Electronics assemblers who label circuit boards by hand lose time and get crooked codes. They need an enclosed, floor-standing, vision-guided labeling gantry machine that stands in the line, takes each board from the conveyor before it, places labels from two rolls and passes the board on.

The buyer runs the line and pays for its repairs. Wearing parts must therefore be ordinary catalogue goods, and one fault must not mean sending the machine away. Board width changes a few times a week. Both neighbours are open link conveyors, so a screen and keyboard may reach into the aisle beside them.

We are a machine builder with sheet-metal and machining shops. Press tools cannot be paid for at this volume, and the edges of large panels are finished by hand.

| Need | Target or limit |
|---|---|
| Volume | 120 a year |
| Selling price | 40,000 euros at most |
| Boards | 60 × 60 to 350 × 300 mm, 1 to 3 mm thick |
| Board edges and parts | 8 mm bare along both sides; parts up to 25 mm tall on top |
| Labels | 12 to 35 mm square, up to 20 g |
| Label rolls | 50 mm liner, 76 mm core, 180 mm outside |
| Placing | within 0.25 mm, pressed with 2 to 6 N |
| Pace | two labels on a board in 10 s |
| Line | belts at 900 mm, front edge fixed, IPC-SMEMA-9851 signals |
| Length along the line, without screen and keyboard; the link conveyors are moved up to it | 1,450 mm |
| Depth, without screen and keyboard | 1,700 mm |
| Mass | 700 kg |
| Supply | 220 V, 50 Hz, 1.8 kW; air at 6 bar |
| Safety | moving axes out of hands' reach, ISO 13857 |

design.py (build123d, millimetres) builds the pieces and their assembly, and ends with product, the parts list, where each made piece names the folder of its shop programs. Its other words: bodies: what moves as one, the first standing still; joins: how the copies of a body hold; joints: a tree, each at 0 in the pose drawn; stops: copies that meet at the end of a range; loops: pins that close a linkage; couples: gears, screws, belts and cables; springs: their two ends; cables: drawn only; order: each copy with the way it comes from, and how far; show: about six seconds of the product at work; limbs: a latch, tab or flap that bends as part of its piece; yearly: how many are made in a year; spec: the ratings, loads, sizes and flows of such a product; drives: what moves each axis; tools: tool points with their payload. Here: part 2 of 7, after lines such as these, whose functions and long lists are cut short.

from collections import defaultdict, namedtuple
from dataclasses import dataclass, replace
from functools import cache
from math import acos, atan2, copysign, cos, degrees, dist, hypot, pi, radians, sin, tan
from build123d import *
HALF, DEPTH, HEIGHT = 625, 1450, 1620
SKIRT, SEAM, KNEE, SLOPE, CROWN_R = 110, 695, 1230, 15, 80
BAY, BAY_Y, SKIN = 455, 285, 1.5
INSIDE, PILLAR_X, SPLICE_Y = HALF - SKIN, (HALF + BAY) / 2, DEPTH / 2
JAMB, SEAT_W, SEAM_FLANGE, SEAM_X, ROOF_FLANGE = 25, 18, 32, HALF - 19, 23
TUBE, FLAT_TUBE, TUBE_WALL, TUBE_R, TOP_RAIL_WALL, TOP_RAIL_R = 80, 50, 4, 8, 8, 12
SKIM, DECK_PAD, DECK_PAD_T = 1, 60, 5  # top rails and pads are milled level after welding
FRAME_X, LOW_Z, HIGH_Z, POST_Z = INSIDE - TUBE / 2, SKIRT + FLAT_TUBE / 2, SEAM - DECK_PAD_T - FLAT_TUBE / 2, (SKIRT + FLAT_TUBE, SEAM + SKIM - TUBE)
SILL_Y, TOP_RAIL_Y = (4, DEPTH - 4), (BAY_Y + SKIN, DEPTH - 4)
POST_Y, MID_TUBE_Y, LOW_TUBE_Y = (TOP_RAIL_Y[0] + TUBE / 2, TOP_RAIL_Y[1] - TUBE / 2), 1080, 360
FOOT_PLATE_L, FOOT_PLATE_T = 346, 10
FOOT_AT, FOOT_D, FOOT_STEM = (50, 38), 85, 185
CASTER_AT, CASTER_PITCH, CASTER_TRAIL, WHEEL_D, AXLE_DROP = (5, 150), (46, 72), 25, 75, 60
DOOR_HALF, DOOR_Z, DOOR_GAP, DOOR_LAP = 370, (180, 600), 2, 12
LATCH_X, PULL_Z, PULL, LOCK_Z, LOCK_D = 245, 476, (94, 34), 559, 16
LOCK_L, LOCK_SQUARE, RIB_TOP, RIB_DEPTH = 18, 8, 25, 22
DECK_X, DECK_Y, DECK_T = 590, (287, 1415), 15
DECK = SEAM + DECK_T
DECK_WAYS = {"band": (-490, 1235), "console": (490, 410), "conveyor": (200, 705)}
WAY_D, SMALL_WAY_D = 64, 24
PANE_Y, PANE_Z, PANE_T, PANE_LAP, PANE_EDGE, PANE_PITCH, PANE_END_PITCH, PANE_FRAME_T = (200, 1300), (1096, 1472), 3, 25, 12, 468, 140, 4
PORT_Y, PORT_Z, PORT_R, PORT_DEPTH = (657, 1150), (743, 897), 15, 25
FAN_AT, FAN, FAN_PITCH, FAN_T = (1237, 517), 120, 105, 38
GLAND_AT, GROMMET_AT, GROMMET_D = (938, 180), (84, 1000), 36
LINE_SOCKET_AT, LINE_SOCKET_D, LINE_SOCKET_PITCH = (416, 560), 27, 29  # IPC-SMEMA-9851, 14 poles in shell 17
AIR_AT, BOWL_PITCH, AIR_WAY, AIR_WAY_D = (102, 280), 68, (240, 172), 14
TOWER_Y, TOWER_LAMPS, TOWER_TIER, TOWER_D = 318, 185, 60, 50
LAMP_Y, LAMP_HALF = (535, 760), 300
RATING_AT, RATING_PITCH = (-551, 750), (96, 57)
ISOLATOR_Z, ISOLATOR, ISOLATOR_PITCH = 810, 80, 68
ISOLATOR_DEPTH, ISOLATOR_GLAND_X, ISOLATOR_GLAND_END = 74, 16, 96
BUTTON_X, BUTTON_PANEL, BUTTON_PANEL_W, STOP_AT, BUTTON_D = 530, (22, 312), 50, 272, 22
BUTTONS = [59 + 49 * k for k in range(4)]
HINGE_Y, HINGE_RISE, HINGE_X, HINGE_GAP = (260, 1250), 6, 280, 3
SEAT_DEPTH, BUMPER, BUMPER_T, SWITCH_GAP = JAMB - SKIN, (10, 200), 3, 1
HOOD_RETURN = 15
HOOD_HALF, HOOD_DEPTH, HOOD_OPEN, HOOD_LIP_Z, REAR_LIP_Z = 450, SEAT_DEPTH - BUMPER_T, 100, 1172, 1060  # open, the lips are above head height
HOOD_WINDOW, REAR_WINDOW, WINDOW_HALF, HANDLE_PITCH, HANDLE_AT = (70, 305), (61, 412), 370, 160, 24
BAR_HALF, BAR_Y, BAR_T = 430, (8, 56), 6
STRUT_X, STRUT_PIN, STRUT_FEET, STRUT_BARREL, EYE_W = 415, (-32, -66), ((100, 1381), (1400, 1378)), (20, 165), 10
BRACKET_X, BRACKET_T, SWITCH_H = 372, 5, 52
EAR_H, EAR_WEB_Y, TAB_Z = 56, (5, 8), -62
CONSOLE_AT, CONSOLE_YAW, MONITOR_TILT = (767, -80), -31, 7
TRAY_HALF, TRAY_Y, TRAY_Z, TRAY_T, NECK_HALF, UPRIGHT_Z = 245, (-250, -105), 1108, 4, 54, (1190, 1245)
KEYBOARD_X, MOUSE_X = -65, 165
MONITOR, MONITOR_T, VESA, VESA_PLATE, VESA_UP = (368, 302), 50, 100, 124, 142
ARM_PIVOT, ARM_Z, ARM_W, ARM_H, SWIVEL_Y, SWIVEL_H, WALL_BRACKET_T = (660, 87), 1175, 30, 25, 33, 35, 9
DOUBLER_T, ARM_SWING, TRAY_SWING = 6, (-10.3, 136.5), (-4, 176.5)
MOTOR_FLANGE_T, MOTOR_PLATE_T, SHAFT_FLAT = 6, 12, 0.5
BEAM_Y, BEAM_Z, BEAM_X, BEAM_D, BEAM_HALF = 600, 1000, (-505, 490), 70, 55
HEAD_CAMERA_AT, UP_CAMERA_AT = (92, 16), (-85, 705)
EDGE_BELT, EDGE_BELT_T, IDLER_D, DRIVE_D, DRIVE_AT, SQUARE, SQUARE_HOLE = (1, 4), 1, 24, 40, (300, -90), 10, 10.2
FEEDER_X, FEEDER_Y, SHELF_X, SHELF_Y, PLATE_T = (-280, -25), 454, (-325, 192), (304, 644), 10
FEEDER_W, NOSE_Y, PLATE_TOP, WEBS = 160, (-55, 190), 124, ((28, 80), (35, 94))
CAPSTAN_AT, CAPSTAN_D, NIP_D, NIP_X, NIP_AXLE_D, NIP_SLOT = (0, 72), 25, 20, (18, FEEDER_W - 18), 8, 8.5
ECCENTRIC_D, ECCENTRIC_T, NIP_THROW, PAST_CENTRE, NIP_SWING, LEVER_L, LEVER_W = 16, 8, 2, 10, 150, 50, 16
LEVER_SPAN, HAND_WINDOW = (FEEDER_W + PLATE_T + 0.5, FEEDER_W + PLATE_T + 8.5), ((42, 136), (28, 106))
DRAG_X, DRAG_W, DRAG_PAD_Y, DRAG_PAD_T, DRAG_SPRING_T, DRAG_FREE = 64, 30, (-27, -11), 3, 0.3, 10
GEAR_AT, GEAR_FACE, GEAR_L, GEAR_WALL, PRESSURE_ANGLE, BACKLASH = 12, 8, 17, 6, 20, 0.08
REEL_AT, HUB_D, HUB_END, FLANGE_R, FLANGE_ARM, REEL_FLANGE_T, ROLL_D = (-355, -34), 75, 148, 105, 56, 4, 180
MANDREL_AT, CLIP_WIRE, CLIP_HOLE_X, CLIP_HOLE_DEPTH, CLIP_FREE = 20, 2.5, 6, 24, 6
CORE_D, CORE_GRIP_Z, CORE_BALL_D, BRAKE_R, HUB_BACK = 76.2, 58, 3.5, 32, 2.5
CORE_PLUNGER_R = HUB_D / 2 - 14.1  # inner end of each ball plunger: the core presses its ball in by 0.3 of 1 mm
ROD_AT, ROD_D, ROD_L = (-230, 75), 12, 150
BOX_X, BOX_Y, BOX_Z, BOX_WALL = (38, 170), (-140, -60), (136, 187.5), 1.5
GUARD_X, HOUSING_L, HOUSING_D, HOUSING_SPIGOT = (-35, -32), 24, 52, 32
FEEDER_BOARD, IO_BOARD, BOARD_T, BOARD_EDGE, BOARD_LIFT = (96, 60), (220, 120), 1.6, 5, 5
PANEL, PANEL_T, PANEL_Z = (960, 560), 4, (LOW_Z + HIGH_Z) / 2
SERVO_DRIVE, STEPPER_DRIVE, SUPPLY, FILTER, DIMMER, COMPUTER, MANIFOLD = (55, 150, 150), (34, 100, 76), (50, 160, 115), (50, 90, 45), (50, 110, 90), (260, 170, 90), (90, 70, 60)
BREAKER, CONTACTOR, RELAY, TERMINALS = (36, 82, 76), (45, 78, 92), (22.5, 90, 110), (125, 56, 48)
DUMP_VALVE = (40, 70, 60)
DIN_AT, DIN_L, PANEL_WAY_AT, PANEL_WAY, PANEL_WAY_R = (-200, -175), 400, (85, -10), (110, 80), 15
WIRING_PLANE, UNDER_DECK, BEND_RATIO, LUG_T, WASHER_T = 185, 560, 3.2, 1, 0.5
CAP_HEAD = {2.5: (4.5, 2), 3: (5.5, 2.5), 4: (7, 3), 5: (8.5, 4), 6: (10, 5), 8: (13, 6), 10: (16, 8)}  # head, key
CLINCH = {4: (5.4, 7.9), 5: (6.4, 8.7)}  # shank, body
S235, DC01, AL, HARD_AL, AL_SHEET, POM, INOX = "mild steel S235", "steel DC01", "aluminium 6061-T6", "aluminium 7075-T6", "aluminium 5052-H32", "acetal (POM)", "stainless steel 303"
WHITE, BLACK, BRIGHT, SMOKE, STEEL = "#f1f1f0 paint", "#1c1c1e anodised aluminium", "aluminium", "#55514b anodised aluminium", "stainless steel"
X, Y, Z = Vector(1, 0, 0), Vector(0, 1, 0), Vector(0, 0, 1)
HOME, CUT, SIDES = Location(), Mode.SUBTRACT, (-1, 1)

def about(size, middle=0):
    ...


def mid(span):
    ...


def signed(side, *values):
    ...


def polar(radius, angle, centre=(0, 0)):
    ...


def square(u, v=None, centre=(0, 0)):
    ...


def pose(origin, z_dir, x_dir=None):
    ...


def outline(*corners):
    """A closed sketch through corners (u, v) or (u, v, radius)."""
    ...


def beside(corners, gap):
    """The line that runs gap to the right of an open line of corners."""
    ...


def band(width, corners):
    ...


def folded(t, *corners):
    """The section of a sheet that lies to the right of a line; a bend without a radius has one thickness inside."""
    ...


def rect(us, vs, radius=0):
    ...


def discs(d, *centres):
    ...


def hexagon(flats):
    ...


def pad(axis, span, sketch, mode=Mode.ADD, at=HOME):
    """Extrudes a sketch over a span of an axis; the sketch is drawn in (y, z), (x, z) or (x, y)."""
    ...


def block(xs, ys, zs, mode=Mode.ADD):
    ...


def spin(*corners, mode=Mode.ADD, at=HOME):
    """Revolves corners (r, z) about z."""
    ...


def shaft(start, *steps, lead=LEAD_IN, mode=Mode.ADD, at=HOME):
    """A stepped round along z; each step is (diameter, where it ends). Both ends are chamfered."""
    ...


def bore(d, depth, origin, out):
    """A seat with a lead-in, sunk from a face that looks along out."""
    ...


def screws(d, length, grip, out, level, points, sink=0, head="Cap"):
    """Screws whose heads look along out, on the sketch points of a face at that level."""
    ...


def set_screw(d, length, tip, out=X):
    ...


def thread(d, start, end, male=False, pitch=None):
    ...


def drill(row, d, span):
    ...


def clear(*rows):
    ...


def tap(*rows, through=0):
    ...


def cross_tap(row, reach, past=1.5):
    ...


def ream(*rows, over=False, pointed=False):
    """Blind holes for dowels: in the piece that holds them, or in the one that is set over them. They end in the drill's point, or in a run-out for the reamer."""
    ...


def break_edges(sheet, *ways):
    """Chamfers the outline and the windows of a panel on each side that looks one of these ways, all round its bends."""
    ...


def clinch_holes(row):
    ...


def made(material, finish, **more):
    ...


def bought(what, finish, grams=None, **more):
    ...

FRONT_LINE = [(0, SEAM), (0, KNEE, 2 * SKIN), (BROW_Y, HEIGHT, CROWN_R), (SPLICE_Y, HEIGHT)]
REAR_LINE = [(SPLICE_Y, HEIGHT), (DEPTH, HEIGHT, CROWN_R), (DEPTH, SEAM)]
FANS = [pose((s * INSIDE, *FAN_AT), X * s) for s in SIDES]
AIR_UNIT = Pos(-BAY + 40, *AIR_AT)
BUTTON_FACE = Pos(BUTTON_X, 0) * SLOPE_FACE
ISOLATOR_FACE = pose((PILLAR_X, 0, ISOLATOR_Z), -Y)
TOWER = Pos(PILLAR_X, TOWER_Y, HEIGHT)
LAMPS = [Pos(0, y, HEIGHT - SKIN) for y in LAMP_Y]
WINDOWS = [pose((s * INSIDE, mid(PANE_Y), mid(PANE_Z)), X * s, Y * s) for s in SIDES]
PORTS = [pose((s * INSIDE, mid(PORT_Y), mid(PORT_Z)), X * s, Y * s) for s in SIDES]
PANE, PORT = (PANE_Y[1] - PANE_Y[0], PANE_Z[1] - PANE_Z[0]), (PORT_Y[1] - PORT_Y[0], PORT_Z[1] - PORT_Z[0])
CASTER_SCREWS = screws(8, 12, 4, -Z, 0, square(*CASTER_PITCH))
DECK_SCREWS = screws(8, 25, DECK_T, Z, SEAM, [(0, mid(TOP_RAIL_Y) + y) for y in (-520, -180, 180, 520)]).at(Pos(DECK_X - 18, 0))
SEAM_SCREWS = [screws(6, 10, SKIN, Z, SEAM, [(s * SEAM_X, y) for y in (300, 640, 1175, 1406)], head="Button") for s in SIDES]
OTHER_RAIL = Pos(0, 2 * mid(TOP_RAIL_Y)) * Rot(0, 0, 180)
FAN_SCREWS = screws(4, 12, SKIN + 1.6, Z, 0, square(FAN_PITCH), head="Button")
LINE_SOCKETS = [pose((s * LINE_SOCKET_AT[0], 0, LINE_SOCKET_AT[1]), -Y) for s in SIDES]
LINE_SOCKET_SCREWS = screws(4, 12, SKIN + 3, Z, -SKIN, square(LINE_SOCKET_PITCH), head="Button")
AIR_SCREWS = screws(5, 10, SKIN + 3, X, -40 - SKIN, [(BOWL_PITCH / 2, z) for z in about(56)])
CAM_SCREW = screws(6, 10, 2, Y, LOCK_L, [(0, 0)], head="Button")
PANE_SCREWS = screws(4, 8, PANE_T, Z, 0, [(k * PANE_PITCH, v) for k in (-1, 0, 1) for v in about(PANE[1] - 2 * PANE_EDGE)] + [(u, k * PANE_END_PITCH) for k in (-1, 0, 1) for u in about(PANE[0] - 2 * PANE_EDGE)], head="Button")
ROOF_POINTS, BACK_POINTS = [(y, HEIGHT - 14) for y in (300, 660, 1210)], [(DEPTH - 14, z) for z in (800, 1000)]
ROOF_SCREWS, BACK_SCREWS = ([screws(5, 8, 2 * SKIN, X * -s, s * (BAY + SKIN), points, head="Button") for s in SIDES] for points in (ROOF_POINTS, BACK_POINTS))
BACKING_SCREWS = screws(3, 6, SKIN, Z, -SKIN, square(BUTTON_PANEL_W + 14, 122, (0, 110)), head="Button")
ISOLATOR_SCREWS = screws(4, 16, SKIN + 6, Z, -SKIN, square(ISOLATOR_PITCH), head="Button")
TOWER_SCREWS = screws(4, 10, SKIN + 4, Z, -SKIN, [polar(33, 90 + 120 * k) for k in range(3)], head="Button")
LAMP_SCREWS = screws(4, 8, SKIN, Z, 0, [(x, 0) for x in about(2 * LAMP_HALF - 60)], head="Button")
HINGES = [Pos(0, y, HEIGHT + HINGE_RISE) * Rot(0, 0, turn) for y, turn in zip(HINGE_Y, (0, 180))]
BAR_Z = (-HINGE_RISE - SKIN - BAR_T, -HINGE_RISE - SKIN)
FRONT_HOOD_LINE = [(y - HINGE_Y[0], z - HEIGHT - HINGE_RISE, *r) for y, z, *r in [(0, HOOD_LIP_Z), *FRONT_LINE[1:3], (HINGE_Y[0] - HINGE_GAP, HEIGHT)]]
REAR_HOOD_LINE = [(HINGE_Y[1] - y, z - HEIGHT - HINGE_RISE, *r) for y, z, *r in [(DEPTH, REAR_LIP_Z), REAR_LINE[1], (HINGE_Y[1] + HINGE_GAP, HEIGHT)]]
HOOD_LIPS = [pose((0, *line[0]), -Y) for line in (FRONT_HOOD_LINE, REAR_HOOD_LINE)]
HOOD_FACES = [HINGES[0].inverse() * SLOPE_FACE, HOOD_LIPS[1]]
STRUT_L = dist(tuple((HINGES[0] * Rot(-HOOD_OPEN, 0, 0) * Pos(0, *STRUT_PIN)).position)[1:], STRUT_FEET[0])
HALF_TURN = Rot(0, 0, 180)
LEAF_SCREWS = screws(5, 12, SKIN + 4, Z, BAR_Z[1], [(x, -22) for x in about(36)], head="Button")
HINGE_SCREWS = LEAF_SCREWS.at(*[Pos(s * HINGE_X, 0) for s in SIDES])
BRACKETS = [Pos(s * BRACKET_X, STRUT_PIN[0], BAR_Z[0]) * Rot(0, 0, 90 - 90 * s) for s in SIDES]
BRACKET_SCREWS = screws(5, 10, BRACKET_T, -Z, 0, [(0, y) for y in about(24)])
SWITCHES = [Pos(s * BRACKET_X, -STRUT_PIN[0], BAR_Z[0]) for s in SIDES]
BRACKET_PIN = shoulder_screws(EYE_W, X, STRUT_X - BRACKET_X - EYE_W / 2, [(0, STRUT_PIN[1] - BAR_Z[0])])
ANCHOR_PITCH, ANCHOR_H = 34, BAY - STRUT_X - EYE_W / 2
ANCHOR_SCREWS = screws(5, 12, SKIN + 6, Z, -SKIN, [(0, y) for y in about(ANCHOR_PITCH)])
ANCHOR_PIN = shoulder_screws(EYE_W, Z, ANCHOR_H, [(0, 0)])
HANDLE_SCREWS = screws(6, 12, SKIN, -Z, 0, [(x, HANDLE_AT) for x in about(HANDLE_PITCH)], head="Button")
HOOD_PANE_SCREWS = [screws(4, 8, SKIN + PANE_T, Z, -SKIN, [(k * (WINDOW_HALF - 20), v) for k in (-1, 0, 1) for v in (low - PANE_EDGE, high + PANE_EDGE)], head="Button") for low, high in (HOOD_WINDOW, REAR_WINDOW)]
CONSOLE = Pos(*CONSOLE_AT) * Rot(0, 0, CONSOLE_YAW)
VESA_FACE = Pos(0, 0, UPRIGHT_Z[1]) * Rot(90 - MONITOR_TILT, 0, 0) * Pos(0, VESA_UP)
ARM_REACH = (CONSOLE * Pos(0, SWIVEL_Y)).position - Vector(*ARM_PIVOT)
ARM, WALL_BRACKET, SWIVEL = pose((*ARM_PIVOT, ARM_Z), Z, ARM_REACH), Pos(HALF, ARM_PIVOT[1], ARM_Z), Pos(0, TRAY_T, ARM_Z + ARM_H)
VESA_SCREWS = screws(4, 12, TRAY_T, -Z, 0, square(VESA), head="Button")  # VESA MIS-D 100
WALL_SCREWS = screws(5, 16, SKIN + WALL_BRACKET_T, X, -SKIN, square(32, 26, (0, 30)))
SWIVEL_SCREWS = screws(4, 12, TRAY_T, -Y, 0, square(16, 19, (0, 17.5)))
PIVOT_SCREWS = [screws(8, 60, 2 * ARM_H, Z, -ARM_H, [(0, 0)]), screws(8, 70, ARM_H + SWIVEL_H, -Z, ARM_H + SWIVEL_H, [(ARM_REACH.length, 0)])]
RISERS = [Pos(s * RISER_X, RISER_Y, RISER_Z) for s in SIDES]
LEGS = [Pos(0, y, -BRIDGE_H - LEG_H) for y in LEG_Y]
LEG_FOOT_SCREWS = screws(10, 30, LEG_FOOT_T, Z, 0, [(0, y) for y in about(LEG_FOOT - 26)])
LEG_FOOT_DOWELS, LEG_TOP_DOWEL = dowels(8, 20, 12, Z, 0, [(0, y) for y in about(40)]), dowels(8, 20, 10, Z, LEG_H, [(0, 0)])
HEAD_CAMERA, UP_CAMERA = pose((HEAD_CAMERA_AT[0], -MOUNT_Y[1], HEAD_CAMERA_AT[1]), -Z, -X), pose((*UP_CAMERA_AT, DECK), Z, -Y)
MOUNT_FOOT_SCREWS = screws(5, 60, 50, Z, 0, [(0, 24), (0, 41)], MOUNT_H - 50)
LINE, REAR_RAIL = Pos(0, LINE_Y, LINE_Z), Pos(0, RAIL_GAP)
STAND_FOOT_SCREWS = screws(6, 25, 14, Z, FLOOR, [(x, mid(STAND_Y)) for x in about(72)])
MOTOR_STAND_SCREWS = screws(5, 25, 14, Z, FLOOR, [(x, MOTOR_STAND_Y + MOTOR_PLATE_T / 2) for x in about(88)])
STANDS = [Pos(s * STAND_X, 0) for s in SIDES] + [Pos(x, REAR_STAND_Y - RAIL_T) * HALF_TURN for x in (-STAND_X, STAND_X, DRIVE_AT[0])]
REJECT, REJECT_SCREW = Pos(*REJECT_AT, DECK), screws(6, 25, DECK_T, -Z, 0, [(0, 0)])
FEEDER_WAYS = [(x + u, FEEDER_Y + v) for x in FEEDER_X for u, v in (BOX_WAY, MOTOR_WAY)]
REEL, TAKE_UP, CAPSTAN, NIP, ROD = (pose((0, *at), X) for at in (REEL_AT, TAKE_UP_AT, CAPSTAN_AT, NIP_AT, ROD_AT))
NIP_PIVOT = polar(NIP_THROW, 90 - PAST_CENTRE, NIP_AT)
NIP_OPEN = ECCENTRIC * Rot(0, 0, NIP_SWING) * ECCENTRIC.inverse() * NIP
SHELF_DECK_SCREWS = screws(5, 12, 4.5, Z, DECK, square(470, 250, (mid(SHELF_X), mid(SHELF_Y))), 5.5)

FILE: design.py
GUARD_SCREWS = screws(5, 35, -PLATE_T - GUARD_X[0], -X, -PLATE_T, [(-185, 30), (-175, 90), (115, 30), (115, 90)])
HOUSING_SCREWS = screws(4, 30, HOUSING_L, -Z, -PLATE_T, [polar(21, 90 + 120 * k) for k in range(3)])
JOURNAL_SCREW = screws(5, 12, 1.7, -Z, -PLATE_T - HOUSING_L + 0.5, [(0, 0)])
HUB_CAP_SCREWS = screws(4, 10, 3, Z, HUB_END, [polar(26, 90 + 120 * k) for k in range(3)], head="Button")
REEL_FLANGE_SCREWS = screws(3, 12, 8.5, Z, 0, [polar(42.5, 30 + 120 * k) for k in range(3)], head="Button")
REEL_COLLAR_SCREW, ROD_COLLAR_SCREW = set_screw(4, 16, (0, HUB_D / 2, REEL_FLANGE_SCREWS.grip / 2), Y), set_screw(3, 6, (0, ROD_D / 2, 5), Y)
GEAR_SCREWS = {d: set_screw(4, 6, (d / 2 - SHAFT_FLAT, 0, (GEAR_FACE + GEAR_L) / 2)) for d in (5, 8, 10)}
NIP_PLUNGERS = [set_screw(6, 20, (x, NIP_PIVOT[0], NIP_PIVOT[1] + ECCENTRIC_D / 2), Z) for x in (-PLATE_T / 2, FEEDER_W + PLATE_T / 2)]
LEVER_SCREW = set_screw(4, 6, (NIP_AXLE_D / 2 - SHAFT_FLAT, 0, mid(LEVER_SPAN)))
LEVER_STOPS = [screws(4, 8, 0, Z, FEEDER_W + PLATE_T, [(-28, -s * (LEVER_W + CAP_HEAD[4][0]) / 2)]).at(place) for s, place in zip(SIDES, (NIP, NIP_OPEN))]
DRAG_SPRING_SCREWS = screws(3, 6, DRAG_SPRING_T, Y, BOX_Y[1], [(x, BOX_Z[0] - 5.5) for x in about(16, DRAG_X)], head="Button")
BRAKE_PLUNGER = set_screw(6, 20, (BRAKE_R, 0, HUB_BACK), -Z)
CORE_PLUNGERS = set_screw(6, 14, (CORE_PLUNGER_R, 0, CORE_GRIP_Z)).at(*[Rot(0, 0, 30 + 120 * k) for k in range(3)])
MANDREL_STUD, MANDREL_THREAD = (screws(8, 25, grip, out, MANDREL_AT, [(0, 0)], head="Set") for grip, out in ((13, Z), (12, -Z)))
BOX_SCREWS = screws(4, 60, BOX_Z[1] - BOX_Z[0], Z, BOX_Z[0], square(114, 62, (mid(BOX_X), mid(BOX_Y))))
AMPLIFIER_SCREWS = screws(3, 20, 14, Z, 0, [(x, 0) for x in about(24)])

# Electrical plate
PANEL_FACE = pose((0, MID_TUBE_Y + TUBE / 2 + PANEL_T, PANEL_Z), Y, -X)
PANEL_SCREWS = screws(4, 10, PANEL_T, Z, -PANEL_T, [((k - 1.5) * PANEL[0] / 4, z - PANEL_Z) for k in range(4) for z in (LOW_Z, HIGH_Z)])
PANEL_UNITS = {
    "Y servo drive": (SERVO_DRIVE, [(-400, 120)]), "X servo drive": (SERVO_DRIVE, [(-325, 120)]),
    "Motor supply": (SUPPLY, [(-240, 120)]), "Control supply": (SUPPLY, [(-170, 120)]),
    "Mains filter": (FILTER, [(60, -155)]), "Light controller": (DIMMER, [(-80, 120)]),
    "Stepper drive": (STEPPER_DRIVE, [(-400 + 65 * k, -45) for k in range(7)]),
    "Computer": (COMPUTER, [(290, -110)]), "Valve manifold": (MANIFOLD, [(370, 120)]), "Dump valve": (DUMP_VALVE, [(450, 120)]),
}
DIN_UNITS = {"Breaker": (BREAKER, [-160]), "Contactor": (CONTACTOR, [-95, -40]), "Safety relay": (RELAY, [2, 32]), "Terminal strip": (TERMINALS, [115])}
DIN_SCREWS = screws(4, 8, 1, Z, 0, [(x, 0) for x in about(DIN_L - 16)], head="Button")
IO_PCB = Pos(130, 120)

# Earth points; the paint is masked under each
EARTH_SCREW = screws(4, 8, LUG_T + WASHER_T, Z, 0, [(0, 0)])
DOOR_EARTH_SCREW = screws(4, 8, EARTH_SCREW.grip + SKIN, Z, -SKIN, [(0, 0)])
SEAM_EARTH_SCREW = replace(DOOR_EARTH_SCREW, length=10)
PANEL_EARTH, BEAM_EARTH = Pos(-440, -175), Pos(470, 15, BEAM_HALF)
SEAM_EARTHS = [Pos(-SEAM_X, 1290, SEAM + SKIN) * HALF_TURN, Pos(SEAM_X, 316, SEAM + SKIN)]
DOOR_EARTH = Pos(0, RIB_DEPTH - 8, RIB_TOP) * Rot(0, 0, 90)


def ear_screws(size):
    return screws(4, 8, 3, Z, 0, [(x, y) for x in (about(size[0] - 40) if size[0] > 100 else [0]) for y in about(size[1] + 14)])


def board_holes(size):
    """At the corners, and amid the sides of a long board."""
    u, v = (side - 2 * BOARD_EDGE for side in size)
    return square(u, v) + [(0, y) for y in about(v) if u > 150]


def board_screws(size):
    return screws(3, 12, BOARD_LIFT + BOARD_T, Z, 0, board_holes(size))


def station(side, x=0):
    return Pos(x, 0) * Rot(0, 0, 90 - 90 * side)


# ---------------------------------------------------------------- base
def tube(axis, span, height, centre=(0, 0), wall=TUBE_WALL, radius=TUBE_R):
    for inset, mode in ((0, Mode.ADD), (wall, CUT)):
        pad(axis, span, rect(*[about(size - 2 * inset, c) for size, c in zip((TUBE, height), centre)], radius - inset), mode)


@made(S235, WHITE)
def make_sill():
    with BuildPart() as p:
        tube(Y, about(SILL_Y[1] - SILL_Y[0]), FLAT_TUBE)
        pad(Z, about(FLAT_TUBE), discs(22, *[(PILLAR_X + FOOT_AT[0] - FRAME_X, y) for y in about(DEPTH - 2 * FOOT_AT[1])]), CUT)
    return p.part


@made(S235, WHITE)
def make_top_rail():
    with BuildPart() as p:
        tube(Y, TOP_RAIL_Y, TUBE, (FRAME_X, POST_Z[1] + TUBE / 2), TOP_RAIL_WALL, TOP_RAIL_R)
        block(about(TUBE, FRAME_X), TOP_RAIL_Y, (SEAM, SEAM + SKIM), CUT)  # seat of the deck
        tap(DECK_SCREWS, through=TOP_RAIL_WALL - SKIM)
        for row, earth, place in zip(SEAM_SCREWS, SEAM_EARTHS, (OTHER_RAIL, HOME)):  # one rail serves either side
            tap(row.seen_from(place), SEAM_EARTH_SCREW.at(earth).seen_from(place), through=TOP_RAIL_WALL - SKIM)
    return p.part


@made(S235, WHITE)
def make_post():
    with BuildPart() as p:
        tube(Z, about(POST_Z[1] - POST_Z[0]), TUBE)
        pad(Y, (0, TUBE / 2), discs(7), CUT)  # vent for welding
    return p.part


@made(S235, WHITE)
def make_cross_tube():
    with BuildPart() as p:
        tube(X, about(2 * FRAME_X - TUBE), FLAT_TUBE)
        pad(Z, (-FLAT_TUBE / 2, 0), discs(7), CUT)  # vent for welding
    return p.part


@made(S235, WHITE)
def make_panel_tube():
    with BuildPart() as p:
        add(make_cross_tube())
        tap(PANEL_SCREWS.at(PANEL_FACE).seen_from(Pos(0, MID_TUBE_Y, HIGH_Z)), through=TUBE_WALL)
    return p.part


@made(S235, WHITE)
def make_deck_pad():
    with BuildPart() as p:
        with BuildSketch():
            RectangleRounded(DECK_PAD, DECK_PAD, 4)
        extrude(amount=DECK_PAD_T)
    return p.part


@made(S235, WHITE, threads=[thread(16, *[(*FOOT_AT, z) for z in about(FOOT_PLATE_T)])])
def make_foot_plate():
    with BuildPart() as p:
        with BuildSketch():
            Rectangle(HALF - BAY, FOOT_PLATE_L, align=(Align.CENTER, Align.MIN))
            fillet(vertices(), 2 * SKIN)
        extrude(amount=FOOT_PLATE_T / 2, both=True)
        with Locations(FOOT_AT):
            Hole(16 / 2)  # M16 for the foot
        with Locations(CASTER_AT), GridLocations(*CASTER_PITCH, 2, 2):
            Hole(CASTER_SCREWS.d / 2)
        break_edges(p, -Z, Z)
    return p.part


@made(DC01, WHITE)
def make_floor_pan():
    with BuildPart() as p:
        block(about(2 * BAY - 4), (BAY_Y, DEPTH), (0, SKIN))
        block(about(2 * FRAME_X), about(DEPTH - 2 * FOOT_PLATE_L - 4, DEPTH / 2), (0, SKIN))
        break_edges(p, -Z)
    return p.part


@made(DC01, WHITE)
def make_lower_left_side():
    with BuildPart() as p:
        pad(Z, (SKIRT, SEAM), folded(SKIN, (-BAY, 0), (-HALF, 0), (-HALF, DEPTH), (-BAY, DEPTH)))
        pad(Z, (0, SKIN), discs(FAN - 4), CUT, FANS[0])  # air inlet
        clear(FAN_SCREWS.at(FANS[0]))
        break_edges(p, -X, X)
    return p.part


@made(DC01, WHITE)
def make_lower_right_side():
    with BuildPart() as p:
        mirror(make_lower_left_side(), Plane.YZ)
        pad(X, (INSIDE, HALF), discs(16.3, GLAND_AT), CUT)
    return p.part


@made(DC01, WHITE)
def make_bay_panel():
    with BuildPart() as p:
        pad(Z, (SKIRT, SEAM), folded(SKIN, (BAY, SKIN), (BAY, BAY_Y), (-BAY, BAY_Y), (-BAY, SKIN)))
        pad(Y, (BAY_Y, BAY_Y + SKIN), rect(about(2 * DOOR_HALF), DOOR_Z, 2), CUT)
        pad(X, (-BAY - SKIN, -BAY), discs(AIR_WAY_D, AIR_WAY), CUT)
        clinch_holes(AIR_SCREWS.at(AIR_UNIT))
        break_edges(p, -Y)
    return p.part


@made(DC01, WHITE)
def make_rear_panel():
    with BuildPart() as p:
        block(about(2 * BAY), (0, SKIN), (SKIRT, SEAM))
        for place in LINE_SOCKETS:
            pad(Z, (-SKIN, 0), discs(LINE_SOCKET_D + 0.5), CUT, place)
        clear(LINE_SOCKET_SCREWS.at(*LINE_SOCKETS))
        pad(Y, (0, SKIN), rect(about(2 * DOOR_HALF), DOOR_Z, 2), CUT)
        break_edges(p, -Y)
    return p.part


@made(DC01, WHITE)
def make_ledge():
    with BuildPart() as p:
        with BuildSketch():
            RectangleRounded(HALF - BAY - 2 * SKIN, BAY_Y, 2)
        extrude(amount=SKIN)
        break_edges(p, Z)
    return p.part


@made(DC01, WHITE)
def make_door_frame():
    with BuildPart() as p:
        block(about(2 * DOOR_HALF + 2 * DOOR_LAP), (SKIN, 2 * SKIN), (DOOR_Z[0] - DOOR_LAP, DOOR_Z[1] + DOOR_LAP))
        pad(Y, (SKIN, 2 * SKIN), rect(about(2 * DOOR_HALF - 2 * DOOR_LAP), (0, DOOR_Z[1] - DOOR_LAP), 3), CUT)
    return p.part


@made(DC01, WHITE)
def make_door():
    with BuildPart() as p:
        pad(Y, (0, SKIN), rect(about(2 * DOOR_HALF - 2 * DOOR_GAP), (DOOR_Z[0] + DOOR_GAP, DOOR_Z[1] - DOOR_GAP), 2))
        for x in about(2 * LATCH_X):
            block(about(30, x), (0, SKIN), (DOOR_Z[0], DOOR_Z[0] + DOOR_GAP))  # toe that stands on the sill
            pad(Y, (0, SKIN), [rect(about(PULL[0] + 0.2, x), about(PULL[1] + 0.2, PULL_Z), 1), *discs(LOCK_D + 0.3, (x, LOCK_Z))], CUT)
        break_edges(p, -Y)
    return p.part


@made(DC01, WHITE)
def make_door_rib():  # the lower one hooks behind the sill
    with BuildPart() as p:
        pad(X, about(2 * DOOR_HALF - 2 * DOOR_LAP - 1), folded(SKIN, (SKIN, -8), (SKIN, RIB_TOP), (RIB_DEPTH, RIB_TOP)))
        clinch_holes(DOOR_EARTH_SCREW.at(DOOR_EARTH))
    return p.part


@made(S235, "#3a3835 paint")
def make_deck():
    """Ground flat on both faces: the datum of gantry, conveyor and feeders."""
    with BuildPart() as p:
        pad(Z, (SEAM, DECK), rect(about(2 * DECK_X), DECK_Y, 8))
        pad(Z, (SEAM, DECK), discs(WAY_D, *DECK_WAYS.values()) + discs(SMALL_WAY_D, UP_CAMERA_AT, *FEEDER_WAYS), CUT)
        clear(DECK_SCREWS.at(HOME, OTHER_RAIL), REJECT_SCREW.at(REJECT))
        tap(LEG_FOOT_SCREWS.at(*LEGS).at(*RISERS), STAND_FOOT_SCREWS.at(*STANDS).at(LINE), MOTOR_STAND_SCREWS.at(LINE * station(1, DRIVE_AT[0])),
            MOUNT_FOOT_SCREWS.at(UP_CAMERA), SHELF_DECK_SCREWS, through=DECK_T)
        ream(LEG_FOOT_DOWELS.at(*LEGS).at(*RISERS), pointed=True)
        break_edges(p, Z)
    return p.part


@made("galvanised steel DX51D", "zinc steel")
def make_electrical_plate():
    with BuildPart() as p:
        with BuildSketch():
            RectangleRounded(*PANEL, 5)
            with Locations(PANEL_WAY_AT):
                RectangleRounded(*PANEL_WAY, PANEL_WAY_R, mode=CUT)
        extrude(amount=-PANEL_T)
        clear(PANEL_SCREWS)
        tap(*[ear_screws(size).at(*[Pos(*at) for at in places]) for size, places in PANEL_UNITS.values()],
            DIN_SCREWS.at(Pos(*DIN_AT)), EARTH_SCREW.at(PANEL_EARTH), board_screws(IO_BOARD).at(IO_PCB), through=PANEL_T)
    return p.part


# ---------------------------------------------------------------- upper housing
def upper_wall():
    foot_y = (SEAM_FLANGE, DEPTH - SEAM_FLANGE)
    with BuildPart() as p:
        pad(X, (-HALF, -INSIDE), outline(*FRONT_LINE[:-1], *REAR_LINE[1:]))
        block((-HALF, -INSIDE), (foot_y[0] - 2, foot_y[1] + 2), (SEAM, SEAM + 5), CUT)  # bend reliefs
        pad(Y, foot_y, folded(SKIN, (SEAM_FLANGE - HALF, SEAM), (-HALF, SEAM), (-HALF, SEAM + 10)))
        pad(Z, (0, SKIN), rect(about(PANE[0] + 3), about(PANE[1] + 3), 13), CUT, WINDOWS[0])
        pad(Z, (0, SKIN), rect(about(PORT[0]), about(PORT[1]), PORT_R), CUT, PORTS[0])
        clear(SEAM_SCREWS[0])
        break_edges(p, -X)
    return p.part


@made(DC01, WHITE)
def make_upper_left_side():
    with BuildPart() as p:
        add(upper_wall())
        clear(SEAM_EARTH_SCREW.at(SEAM_EARTHS[0]))
    return p.part


@made(DC01, WHITE)
def make_upper_right_side():
    with BuildPart() as p:
        mirror(upper_wall(), Plane.YZ)
        pad(X, (INSIDE, HALF), discs(GROMMET_D, GROMMET_AT), CUT)
        clear(WALL_SCREWS.at(WALL_BRACKET), SEAM_EARTH_SCREW.at(SEAM_EARTHS[1]))
    return p.part


@made(DC01, WHITE)
def make_left_pillar():
    with BuildPart() as p:
        pad(X, (-INSIDE, -BAY), folded(SKIN, *FRONT_LINE))
        pad(Y, (0, SKIN), discs(3.3, *square(*RATING_PITCH, RATING_AT)), CUT)  # rivet holes for a rating plate
        break_edges(p, -Y)
    return p.part


def button_holes(span, at=HOME):
    pad(Z, span, discs(BUTTON_D + 0.3, *[(0, y) for y in (*BUTTONS, STOP_AT)]), CUT, at)  # IEC 60947-5-1, 22.3


@made(DC01, WHITE)
def make_right_pillar():
    with BuildPart() as p:
        pad(X, (BAY, INSIDE), folded(SKIN, *FRONT_LINE))
        button_holes((-SKIN, 0), BUTTON_FACE)
        pad(Z, (-SKIN, 0), discs(14), CUT, ISOLATOR_FACE)
        pad(Z, (-SKIN, 0), discs(14), CUT, TOWER)
        clear(BACKING_SCREWS.at(BUTTON_FACE), ISOLATOR_SCREWS.at(ISOLATOR_FACE))
        clinch_holes(TOWER_SCREWS.at(TOWER))
        break_edges(p, -Y)
    return p.part


@made(DC01, WHITE)
def make_rear_pillar():  # butt-welded to the front pillar amid the roof
    with BuildPart() as p:
        pad(X, about(INSIDE - BAY), folded(SKIN, *REAR_LINE))
        break_edges(p, Y)
    return p.part


def jamb(line, foot, ear_y):
    """The return along a pillar's inner edge, with an ear for the gas strut."""
    with BuildPart() as p:
        pad(X, about(SKIN), band(JAMB - SKIN, beside(line, SKIN)))
        pad(X, about(SKIN), rect(ear_y, about(EAR_H, foot[1]), 4))
        pad(X, about(SKIN), discs(CLINCH[5][0], *ROOF_POINTS, *BACK_POINTS, *[(foot[0], z) for z in about(ANCHOR_PITCH, foot[1])]), CUT)
        break_edges(p, -X, X)
    return p.part


@made(DC01, WHITE)
def make_front_jamb():
    return jamb(FRONT_LINE, STRUT_FEET[0], (STRUT_FEET[0][0] - 48, STRUT_FEET[0][0] + 12))


@made(DC01, WHITE)
def make_rear_jamb():
    return jamb(REAR_LINE, STRUT_FEET[1], (STRUT_FEET[1][0] - 12, DEPTH - 10))


@made(DC01, WHITE)
def make_strut_web():  # braces a jamb's ear against the side wall
    with BuildPart() as p:
        pad(Y, EAR_WEB_Y, rect(about(INSIDE - BAY - SKIN), about(EAR_H), 2))
    return p.part


@made(DC01, WHITE)
def make_front_seat():
    with BuildPart() as p:
        pad(X, about(SEAT_W), folded(SKIN, *beside([polar(5, 90 - SLOPE, (0, KNEE)), FRONT_LINE[2], (HINGE_Y[0] - 45, HEIGHT)], SEAT_DEPTH)))
        break_edges(p, -Y, Y)
    return p.part


@made(DC01, WHITE)
def make_rear_seat():
    with BuildPart() as p:
        block(about(SEAT_W), (DEPTH - JAMB, DEPTH - SEAT_DEPTH), (REAR_LIP_Z, HEIGHT - CROWN_R))
    return p.part


@made(DC01, WHITE)
def make_window_frame():
    with BuildPart() as p:
        with BuildSketch():
            RectangleRounded(PANE[0] + 24, PANE[1] + 24, 6)
            RectangleRounded(PANE[0] - 2 * PANE_LAP, PANE[1] - 2 * PANE_LAP, 4, mode=CUT)
        extrude(amount=-PANE_FRAME_T)
        tap(PANE_SCREWS, through=PANE_FRAME_T)
    return p.part


@made("acrylic", "#0b56d0 clear")
def make_side_pane():
    with BuildPart() as p:
        with BuildSketch():
            RectangleRounded(*PANE, 12)
        extrude(amount=PANE_T)
        drill(PANE_SCREWS, 5.5, (0, PANE_T))  # wide, so that the pane can grow
    return p.part


@made(DC01, WHITE)
def make_port_collar():  # the lining of a conveyor port is in two halves
    u, v = PORT[0] / 2, PORT[1] / 2
    with BuildPart() as p:
        pad(Z, (-PORT_DEPTH, 0), folded(SKIN, (u, 0), (u, v, PORT_R), (-u, v, PORT_R), (-u, 0)))
        break_edges(p, -Y)
    return p.part


@made(DC01, WHITE)
def make_roof():
    front, rear, low, notch = HINGE_Y[0] + HINGE_GAP, HINGE_Y[1] - HINGE_GAP, HEIGHT - ROOF_FLANGE, 5
    with BuildPart() as p:
        pad(Y, (front + notch, rear - notch), folded(SKIN, (-BAY, low), (-BAY, HEIGHT), (BAY, HEIGHT), (BAY, low)))
        pad(X, about(2 * BAY - 2 * notch), folded(SKIN, (front, low), (front, HEIGHT), (rear, HEIGHT), (rear, low)))
        clear(HINGE_SCREWS.at(HALF_TURN).at(*HINGES), LAMP_SCREWS.at(*LAMPS), *ROOF_SCREWS)
        break_edges(p, Z)
    return p.part


@made(DC01, WHITE)
def make_back_panel():
    with BuildPart() as p:
        pad(Z, (SEAM, REAR_LIP_Z - 4), folded(SKIN, (-BAY, DEPTH - ROOF_FLANGE), (-BAY, DEPTH), (BAY, DEPTH), (BAY, DEPTH - ROOF_FLANGE)))
        clear(*BACK_SCREWS)
        break_edges(p, Y)
    return p.part


@made(AL_SHEET, BLACK)
def make_button_panel():
    with BuildPart() as p:
        with BuildSketch(), Locations((0, mid(BUTTON_PANEL))):
            SlotOverall(BUTTON_PANEL[1] - BUTTON_PANEL[0], BUTTON_PANEL_W, rotation=90)
        extrude(amount=SKIN)
        button_holes((0, SKIN))
        break_edges(p, Z)
    return p.part


@made("galvanised steel DX51D", "zinc steel")
def make_button_backing():
    with BuildPart() as p:
        pad(Z, (-SKIN - 3, -SKIN), rect(about(BUTTON_PANEL_W + 28), BUTTON_PANEL, 4))
        button_holes((-SKIN - 3, -SKIN))
        tap(BACKING_SCREWS, through=3)
    return p.part


# ---------------------------------------------------------------- hoods
def hood_skin(line, window, k):
    (lip_y, lip_z), (edge_y, edge_z) = line[0], line[-1]
    x, hem = SWITCHES[k].position.X, edge_z - HOOD_DEPTH + 1
    with BuildPart() as p:
        pad(X, about(2 * HOOD_HALF - 2 * SKIN), folded(SKIN, (lip_y + HOOD_DEPTH - 1, lip_z), *line, (edge_y, hem)))
        pad(Y, (edge_y - SKIN, edge_y), outline((x - 40, hem), (x + 40, hem), (x + 15, TAB_Z, 4), (x - 15, TAB_Z, 4)))  # target of the hood switch
        pad(Z, (-SKIN, 0), rect(about(2 * WINDOW_HALF), window, 12), CUT, HOOD_FACES[k])
        clinch_holes(HOOD_PANE_SCREWS[k].at(HOOD_FACES[k]))
        clear(HINGE_SCREWS, HANDLE_SCREWS.at(HOOD_LIPS[k]))
        break_edges(p, -Y, Y)
    return p.part


def hood_cheek(line):
    with BuildPart() as p:
        pad(X, about(SKIN), outline((*line[0], 2 * SKIN), *line[1:-1], (*line[-1], 2 * SKIN), *beside(line, HOOD_DEPTH)[::-1]))
        break_edges(p, -X, X)
    return p.part


def hood_pane(window, k):
    with BuildPart() as p:
        pad(Z, (0, PANE_T), rect(about(2 * WINDOW_HALF + 2 * PANE_LAP), (window[0] - PANE_LAP, window[1] + PANE_LAP), 12))
        drill(HOOD_PANE_SCREWS[k], 5.5, (0, SKIN + PANE_T))
    return p.part


@made(DC01, WHITE)
def make_front_hood():
    return hood_skin(FRONT_HOOD_LINE, HOOD_WINDOW, 0)


@made(DC01, WHITE)
def make_rear_hood():
    return hood_skin(REAR_HOOD_LINE, REAR_WINDOW, 1)


@made(DC01, WHITE)
def make_front_cheek():
    return hood_cheek(FRONT_HOOD_LINE)


@made(DC01, WHITE)
def make_rear_cheek():
    return hood_cheek(REAR_HOOD_LINE)


@made(DC01, WHITE)
def make_hood_return():
    """The inward lip that stiffens each cheek of the front hood."""
    (_, knee, brow, (edge_y, edge_z)) = FRONT_HOOD_LINE
    with BuildPart() as p:
        pad(X, about(HOOD_RETURN), folded(SKIN, *beside([polar(5, 90 - SLOPE, knee), brow, (edge_y - 5, edge_z)], HOOD_DEPTH - SKIN)))
        break_edges(p, -Y, Y)
    return p.part


@made("acrylic", "#14203c clear")
def make_front_pane():
    return hood_pane(HOOD_WINDOW, 0)


@made("acrylic", "#14203c clear")
def make_rear_pane():
    return hood_pane(REAR_WINDOW, 1)


@made(S235, WHITE)
def make_hinge_bar():
    with BuildPart() as p:
        pad(Z, BAR_Z, rect(about(2 * BAR_HALF), (-BAR_Y[1], -BAR_Y[0]), 3))
        tap(HINGE_SCREWS, BRACKET_SCREWS.at(*BRACKETS), through=BAR_T)
    return p.part


@made(S235, "black paint")
def make_strut_bracket():
    reach, _, drop = BRACKET_PIN.seats[0].position
    with BuildPart() as p:
        pad(Y, about(42), folded(BRACKET_T, (-12, 0), (reach, 0), (reach, drop - 10)))
        pad(X, (reach - BRACKET_T, reach), [outline((s * 21, -28), (s * 21, drop - 10), (s * 8, drop - 10)) for s in SIDES], CUT)
        clear(BRACKET_SCREWS)
        tap(BRACKET_PIN, through=BRACKET_T)
    return p.part


@made(AL, BLACK)
def make_strut_anchor():
    with BuildPart() as p:
        pad(Z, (0, 6), rect(about(22), about(ANCHOR_PITCH + 16), 4))
        pad(Z, (6, ANCHOR_H), rect(about(22), about(18), 4))
        clear(ANCHOR_SCREWS)
        tap(ANCHOR_PIN)
    return p.part

# ---------------------------------------------------------------- console
@made(S235, WHITE)
def make_wall_doubler():
    with BuildPart() as p:
        pad(X, (-SKIN - DOUBLER_T, -SKIN), rect(about(150), about(260, 30), 8))
        pad(X, (-SKIN - DOUBLER_T, -SKIN), outline((-75, 60), (-75, 160), (-45, 160)), CUT)
        tap(WALL_SCREWS, through=DOUBLER_T)
    return p.part


@made(AL, BRIGHT)
def make_wall_bracket():
    with BuildPart() as p:
        block((0, WALL_BRACKET_T), about(50), (-ARM_H, 52))
        block((WALL_BRACKET_T, 52), about(50), (-ARM_H, 0))
        clear(WALL_SCREWS, PIVOT_SCREWS[0].at(ARM).seen_from(WALL_BRACKET))
    return p.part


@made(AL, BRIGHT)
def make_console_arm():
    with BuildPart() as p:
        with BuildSketch():
            SlotCenterPoint((ARM_REACH.length / 2, 0), (0, 0), ARM_W)
        extrude(amount=ARM_H)
        clear(*PIVOT_SCREWS)
    return p.part


@made(AL, BRIGHT)
def make_swivel_block():
    with BuildPart() as p:
        pad(Z, (0, SWIVEL_H), outline((-18, 0), (18, 0), (18, 48, 15), (-18, 48, 15)))
        clear(PIVOT_SCREWS[1].at(ARM).seen_from(CONSOLE * SWIVEL))
        tap(SWIVEL_SCREWS)
    return p.part


@made("structural steel S355", "#dcdcde paint")
def make_keyboard_tray():
    with BuildPart() as p:
        pad(Z, (TRAY_Z - TRAY_T, TRAY_Z), rect(about(2 * TRAY_HALF), TRAY_Y, 10))
        pad(X, about(120, KEYBOARD_X), folded(TRAY_T, (TRAY_Y[0] - 8, TRAY_Z + 16), (TRAY_Y[0] - 8, TRAY_Z), (TRAY_Y[0], TRAY_Z)))  # the lip spans the die
        pad(X, about(2 * NECK_HALF), folded(TRAY_T, (TRAY_Y[1], TRAY_Z), (-85, TRAY_Z), (0, UPRIGHT_Z[0]), (0, UPRIGHT_Z[1]), polar(VESA_UP, 90 - MONITOR_TILT, (0, UPRIGHT_Z[1]))))
        pad(Z, (-TRAY_T, 0), rect(about(VESA_PLATE), about(VESA_PLATE), 6), at=VESA_FACE)
        clear(VESA_SCREWS.at(VESA_FACE), SWIVEL_SCREWS.at(SWIVEL))
        break_edges(p, -Z, Z)
    return p.part


# ---------------------------------------------------------------- bought fittings of the cabinet
@bought("levelling foot M16 x 160, base 85", STEEL, 520, material="steel", threads=[thread(16, (0, 0, 34), (0, 0, FOOT_STEM), True)])
def make_foot():
    with BuildPart() as p:
        spin((0, 0), (FOOT_D / 2, 0), (FOOT_D / 2, 6), (14, 20), (8, 24), (8, FOOT_STEM), (0, FOOT_STEM))
        pad(Z, (24, 34), hexagon(19))
    return p.part


CASTER = "swivel caster 75 mm, 200 kg"


@bought(CASTER, "blackened steel", 220)
def make_caster_plate():
    with BuildPart() as p:
        pad(Z, (-4, 0), rect(about(CASTER_PITCH[0] + 22), about(CASTER_PITCH[1] + 22), 8))
        pad(Z, (-14, -4), discs(58))
        clear(CASTER_SCREWS)
    return p.part


@bought(CASTER, "blackened steel", 260)
def make_caster_fork():
    with BuildPart() as p:
        pad(X, about(42), outline((22, -14), (-30, -14), (-CASTER_TRAIL - 12, -AXLE_DROP - 10, 8), (-CASTER_TRAIL + 8, -AXLE_DROP - 10, 8)))
        block(about(34), about(120), (-80, -18), CUT)
        pad(X, about(48), discs(12, (-CASTER_TRAIL, -AXLE_DROP)))
    return p.part


@bought(CASTER, "black plastic", 170)
def make_caster_wheel():
    with BuildPart() as p:
        spin((6.05, -16.9), (14, -16.9), (16, -12), (27, -12), (29, -16), (WHEEL_D / 2, -16, 4), (WHEEL_D / 2, 16, 4), (29, 16), (27, 12), (16, 12), (14, 16.9), (6.05, 16.9),
             at=pose((0, -CASTER_TRAIL, -AXLE_DROP), X))
    return p.part


@bought("snap-in flush pull 105 x 45", "chrome", 30, material="ABS", inside="#202022 plastic")
def make_flush_pull():
    with BuildPart() as p:
        pad(Y, (-2.5, 0), rect(about(PULL[0] + 11), about(PULL[1] + 11), 3))
        pad(Y, (0, 16), rect(about(PULL[0]), about(PULL[1]), 2))
        pad(X, about(20), [outline((SKIN, s * PULL[1] / 2), (SKIN, s * (PULL[1] / 2 + 0.6)), (7, s * PULL[1] / 2)) for s in SIDES])
        pad(Y, (-2.5, 14.5), rect(about(PULL[0] - 3), about(PULL[1] - 3), 2), CUT)
        block(about(PULL[0] - 2), (-2.5, 0), (7, PULL[1] / 2))  # finger lip
    return p.part


DOOR_LOCK = "quarter-turn lock M16 x 18 with slotted insert, square 8"


@bought(DOOR_LOCK, "#55534f paint", 18, threads=[thread(LOCK_D, (0, 0, 0), (0, 14, 0), True, 1.5)])
def make_door_lock():
    with BuildPart() as p:
        shaft(-4, (24, 0), (LOCK_D, LOCK_L - 0.1), lead=1, at=pose((0, 0, 0), Y))
        shaft(-4, (15.1, -1), (12.1, LOCK_L), lead=0, mode=CUT, at=pose((0, 0, 0), Y))
    return p.part


@bought(DOOR_LOCK, "#55534f paint", 14, threads=CAM_SCREW.threads())
def make_lock_insert():
    with BuildPart() as p:
        shaft(-4, (15, -1), (12, LOCK_L), lead=0, at=pose((0, 0, 0), Y))
        block(about(LOCK_SQUARE), (LOCK_L, LOCK_L + 1.8), about(LOCK_SQUARE))
        block(about(2), (-4, 0), about(10), CUT)
        cross_tap(CAM_SCREW, CAM_SCREW.grip, CAM_SCREW.depth)
    return p.part


@bought("cranked cam for quarter-turn lock", "zinc steel", 14, material="steel")
def make_lock_cam():
    with BuildPart() as p:
        pad(X, about(16), folded(CAM_SCREW.grip, (LOCK_L, -9), (LOCK_L, 18), (2 * SKIN, 24), (2 * SKIN, 39)))
        block(about(LOCK_SQUARE + 0.1), about(2 * LOCK_L, LOCK_L), about(LOCK_SQUARE + 0.1), CUT)
    return p.part


def panel_nut(d, flats, height):
    with BuildPart() as p:
        pad(Z, (0, height), hexagon(flats))
        Hole(d / 2)
    return p.part


@bought("panel nut M16 x 1.5", "zinc steel", 5, threads=[thread(16, (0, 0, 0), (0, 0, 4), pitch=1.5)])
def make_gland_nut():
    return panel_nut(16, 21, 4)


@bought("panel nut M22 x 1", "zinc steel", 6, threads=[thread(BUTTON_D, (0, 0, 0), (0, 0, 4), pitch=1)])
def make_button_nut():
    return panel_nut(BUTTON_D, 27, 4)


@bought("panel nut M12 x 1", "zinc steel", 3, threads=[thread(12, (0, 0, 0), (0, 0, 4), pitch=1)])
def make_sensor_nut():
    return panel_nut(12, 17, 4)


@bought("GLAND M16", "white plastic")
def make_mains_gland():
    with BuildPart() as p:
        spin((4.5, -8), (8, -8), (8, 0), (7.6, 0), (7.6, 5.5), (10.6, 5.5), (10.6, 19), (7.6, 25), (4.5, 25))
        add(panel_nut(15, 19, 3.5))
    return p.part


@bought("SMEMA flange socket, 14 poles, keyed, 24 V", "black plastic", 25)
def make_line_socket():
    with BuildPart() as p:
        pad(Z, (0, 3), rect(about(LINE_SOCKET_PITCH + 9), about(LINE_SOCKET_PITCH + 9), 4))
        shaft(-14, (LINE_SOCKET_D, 17))
        bore(LINE_SOCKET_D - 5, 12, (0, 0, 17), Z)
        clear(LINE_SOCKET_SCREWS)
    return p.part


def grommet(d, wall):
    r = d / 2
    with BuildPart() as p:
        spin((r - wall, -2), (r + 2, -2), (r + 2, 0), (r, 0), (r, SKIN), (r + 4, SKIN), (r + 4, SKIN + 3, 2), (r - wall, SKIN + 3, 2))
    return p.part


@bought("open grommet for a 36 hole", "black rubber", 8, material="rubber")
def make_grommet():
    return grommet(GROMMET_D, 5)


@bought("open grommet for a 14 hole", "black rubber", 2, material="rubber")
def make_hose_grommet():
    return grommet(AIR_WAY_D, 2.5)


def cable_bush(d, wall):
    r = d / 2
    with BuildPart() as p:
        spin((r - wall, -DECK_T), (r - 0.3, -DECK_T), (r + 0.3, -9), (r, -9), (r, 0), (r + 2, 0), (r + 2, 2), (r - wall, 2, 1.5))  # with a barb
    return p.part


@bought("ribbed cable bush for a 64 hole", "black rubber", 10, material="rubber")
def make_large_bush():
    return cable_bush(WAY_D, 2)


@bought("ribbed cable bush for a 24 hole", "black rubber", 4, material="rubber")
def make_small_bush():
    return cable_bush(SMALL_WAY_D, 4)


@bought("edge protector strip for 4 mm plate", "black rubber", 12, material="rubber")
def make_edge_strip():
    window = lambda more: rect(*[about(size + 2 * more) for size in PANEL_WAY], PANEL_WAY_R + more)
    with BuildPart() as p:
        for span, more in (((-PANEL_T - 1.5, -PANEL_T), 2), ((-PANEL_T, 0), 0), ((0, 1.5), 2)):
            pad(Z, span, window(more))
        pad(Z, about(4 * PANEL_T), window(-2), CUT)
    return p.part


@bought("fan 120 x 38, 24 V 5 W", "black plastic", 280, threads=FAN_SCREWS.threads())
def make_fan():
    with BuildPart() as p:
        pad(Z, (-FAN_T, 0), rect(about(FAN), about(FAN), 6))
        Hole(FAN / 2 - 3)
        pad(Z, (-FAN_T, -3), discs(46))
        for k in range(7):
            pad(X, (20, FAN / 2 - 8), outline((-13, -28), (-11, -28), (13, -6), (11, -6)), at=Rot(0, 0, k * 360 / 7))
        block(about(FAN), about(5), (-FAN_T, 4 - FAN_T))
        tap(FAN_SCREWS)
    return p.part


@bought("wire finger guard 120", "chrome", 45)
def make_fan_guard():
    wire = (SKIN, SKIN + 1.6)
    with BuildPart() as p:
        for r in range(10, FAN // 2, 7):
            spin((r - 0.8, wire[1]), (r + 0.8, wire[1]), (r + 0.8, wire[1] + 1.6), (r - 0.8, wire[1] + 1.6))
        for turn in (45, 135):
            pad(Z, wire, rect(about(hypot(FAN_PITCH, FAN_PITCH)), about(3)), at=Rot(0, 0, turn))
        pad(Z, wire, discs(9, *square(FAN_PITCH)))
        clear(FAN_SCREWS)
    return p.part


def air_ports(male):
    """Bonnet M30, gauge G1/8 and inlet G1/4."""
    return thread(30, (0, 0, 18), (0, 0, 10), male, 1.5), thread(9.7, (21, 0, 0), (13, 0, 0), male, 0.907), thread(13.2, (0, -21, 0), (0, -11, 0), male, 1.337)


@bought("air filter-regulator with mist separator, G1/4, 10 bar", "#c9c5b6 paint", 520, threads=air_ports(False))
def make_air_unit():
    with BuildPart() as p:
        for y, drop in ((0, 102), (BOWL_PITCH, 100)):
            pad(Z, about(36), rect(about(42), about(42, y), 5))
            spin((0, -drop - 18), (4, -drop - 18), (5, -drop), (19, -drop, 10), (19, -18), (0, -18), at=Pos(0, y))
            pad(X, (17, 20), rect(about(6, y), (-85, -40), 2.5), CUT)  # sight slot of the bowl guard
        shaft(18, (26, 26), (14, 44), at=Pos(0, BOWL_PITCH))
        block((-37, 14), (21, BOWL_PITCH - 21), about(28))
        block((-40, -37), about(22, BOWL_PITCH / 2), about(76))
        pad(Y, (BOWL_PITCH + 21, BOWL_PITCH + 40), discs(15))
        for axis, span, d in ((Z, (10, 18), 30), (X, (13, 21), 9.7), (Y, (-21, -11), 13.2)):
            pad(axis, about(span[1] - span[0] + 4, mid(span)), discs(d), CUT)
        clear(AIR_SCREWS)
    return p.part


@bought("regulator bonnet with locking knob", "black plastic", 40, threads=air_ports(True)[:1])
def make_regulator_knob():
    with BuildPart() as p:
        spin((0, 10), (15, 10), (15, 18), (21, 18), (21, 28), (14, 40), (14, 48), (18, 48), (17, 85, 3), (0, 85))
    return p.part


@bought("pressure gauge 42, G1/8, 10 bar", "chrome", 60, threads=air_ports(True)[1:2])
def make_air_gauge():
    with BuildPart() as p:
        shaft(13, (9.7, 21), (14, 30), (42, 50), lead=1, at=pose((0, 0, 0), X))
        bore(35, 2, (50, 0, 0), X)
    return p.part


@bought("sliding shut-off valve G1/4 with push-in inlet 8, 10 bar", "#1486d8 plastic", 60, threads=air_ports(True)[2:])
def make_hand_valve():
    with BuildPart() as p:
        shaft(11, (13.2, 21), (17, 30), (30, 66), (16, 78), (19, 96), at=pose((0, 0, 0), -Y))
        bore(8, 16, (0, -96, 0), -Y)
    return p.part


TOWER_LIGHT = "signal tower 50 mm, three LED tiers, 24 V 4 W, on a folding foot"


@bought(TOWER_LIGHT, "#dedad6 plastic", 260)
def make_tower_pole():
    with BuildPart() as p:
        spin((0, 0), (39, 0), (39, 4), (26, 4), (10, 18), (10, 28), (22, 38, 8), (22, 62, 8), (10, 72), (10, TOWER_LAMPS - 55), (TOWER_D / 2, TOWER_LAMPS - 45), (TOWER_D / 2, TOWER_LAMPS), (0, TOWER_LAMPS))
        clear(TOWER_SCREWS)
    return p.part


def tower_tier():
    with BuildPart() as p:
        shaft(0, (TOWER_D, TOWER_TIER), lead=1)
    return p.part


@bought(TOWER_LIGHT, "#1f9a48 plastic", 50)
def make_green_tier():
    return tower_tier()


@bought(TOWER_LIGHT, "#ee8a10 plastic", 50)
def make_amber_tier():
    return tower_tier()


@bought(TOWER_LIGHT, "#cc1616 plastic", 50)
def make_red_tier():
    return tower_tier()


@bought(TOWER_LIGHT, "#dedad6 plastic", 12)
def make_tower_cap():
    with BuildPart() as p:
        spin((0, 0), (TOWER_D / 2, 0), (TOWER_D / 2, 13, 5), (0, 13))
    return p.part


@bought("LED bar lamp 600, 24 V 8 W", "white plastic", 300, threads=LAMP_SCREWS.threads())
def make_chamber_lamp():
    with BuildPart() as p:
        pad(X, about(2 * LAMP_HALF), outline((-14, 0), (14, 0), (14, -38, 12), (-14, -38, 12)))
        for side in SIDES:
            pad(X, signed(side, LAMP_HALF - 10, LAMP_HALF), rect(about(18), about(10, -20), 4), CUT)  # sockets of the linking leads
        tap(LAMP_SCREWS)
    return p.part


BUTTON_THREAD = [thread(BUTTON_D, (0, 0, 0), (0, 0, -16), True, 1)]


@bought("push button 22 mm, two NO contacts, 24 V 2 A", "#4a4a4c plastic", 30, threads=BUTTON_THREAD)
def make_push_button():
    with BuildPart() as p:
        shaft(-40, (19, -16), (BUTTON_D, 0), (29, 6), (21, 9))
    return p.part


@bought("emergency stop button 22 mm, mushroom 44, two NC contacts, 24 V 2 A", "#d81e1e plastic", 60, threads=BUTTON_THREAD)
def make_stop_button():
    with BuildPart() as p:
        shaft(-45, (19, -16), (BUTTON_D, 0), (32, 12), (22, 22), lead=0)
        spin((0, 22), (22, 22), (22, 34, 4), (0, 38))
    return p.part


@bought("front plate 80 for the isolator", "#f2c81e plastic", 40)
def make_isolator_plate():
    with BuildPart() as p:
        pad(Z, (0, 6), rect(about(ISOLATOR), about(ISOLATOR), 4))
        Hole(6.1)
        clear(ISOLATOR_SCREWS)
    return p.part


@bought("push-on handle for the isolator, square 6", "#dc2028 plastic", 35)
def make_isolator_knob():
    with BuildPart() as p:
        shaft(0, (12, 6), (60, 18), lead=1)
        block(about(6.06), about(6.06), (-14, 0))
        pad(Z, (18, 36), rect(about(13), about(56), 5))
    return p.part


@bought("main switch, two poles, 230 V 25 A, in an insulating box IP65 with screwed lid and two strain-relief glands", "grey plastic", 320, threads=ISOLATOR_SCREWS.threads())
def make_isolator():
    with BuildPart() as p:
        pad(Z, (4 - ISOLATOR_DEPTH, -SKIN), rect(about(ISOLATOR), about(ISOLATOR), 4))
        pad(Z, (-ISOLATOR_DEPTH, 4 - ISOLATOR_DEPTH), rect(about(ISOLATOR - 2), about(ISOLATOR - 2), 3))  # lid
        for x in about(2 * ISOLATOR_GLAND_X):
            shaft(-ISOLATOR_GLAND_END, (19, -ISOLATOR_DEPTH + 2), lead=2, at=Pos(x, 0))
        block(about(6), about(6), (-15, 0), CUT)
        tap(ISOLATOR_SCREWS)
    return p.part


HINGE = "butt hinge 60 x 64, die-cast"


def hinge_leaf(knuckles):
    pad(Z, (-HINGE_RISE, 4 - HINGE_RISE), rect(about(60), (-32, -7), 3))
    for span in knuckles:
        pad(X, span, discs(11))
        block(span, (-8, -2), (-HINGE_RISE + 1, 4 - HINGE_RISE))
    clear(LEAF_SCREWS)


@bought(HINGE, "chrome", 55)
def make_fixed_leaf():
    with BuildPart() as p:
        hinge_leaf([(-27, -13), (13, 27)])
        pad(X, about(54), discs(6))
    return p.part


@bought(HINGE, "chrome", 45)
def make_moving_leaf():
    with BuildPart() as p:
        hinge_leaf([about(25.8)])
        pad(X, about(54), discs(6.1), CUT)
    return p.part


GAS_STRUT = "gas spring 18/8, 180 N, oil-damped over its whole closing stroke, with eyes"


def strut_eye():
    pad(X, about(EYE_W - 0.2), discs(15))
    pad(X, about(EYE_W), discs(6.1), CUT)


@bought(GAS_STRUT, "black paint", 130, material="steel")
def make_strut_barrel():
    with BuildPart() as p:
        shaft(5, (8, STRUT_BARREL[0]), (18, STRUT_BARREL[1]), lead=1)
        shaft(STRUT_BARREL[0] + 4, (15, STRUT_BARREL[1] - 8), (8.1, STRUT_BARREL[1]), lead=0, mode=CUT)
        strut_eye()
    return p.part


@bought(GAS_STRUT, "blackened steel", 60, material="steel")
def make_strut_rod():
    piston = STRUT_L - STRUT_BARREL[1] + 8
    with BuildPart() as p:
        shaft(5, (8, piston), (14.9, piston + 20), lead=0)
        strut_eye()
    return p.part


@bought("bow handle 160, M6", "chrome", 110, threads=HANDLE_SCREWS.threads())
def make_hood_handle():
    half = HANDLE_PITCH / 2 + 6
    with BuildPart() as p:
        pad(Y, about(14, HANDLE_AT), band(12, [(-half, 0), (-half, 42, 24), (half, 42, 24), (half, 0)]))
        tap(HANDLE_SCREWS)
    return p.part
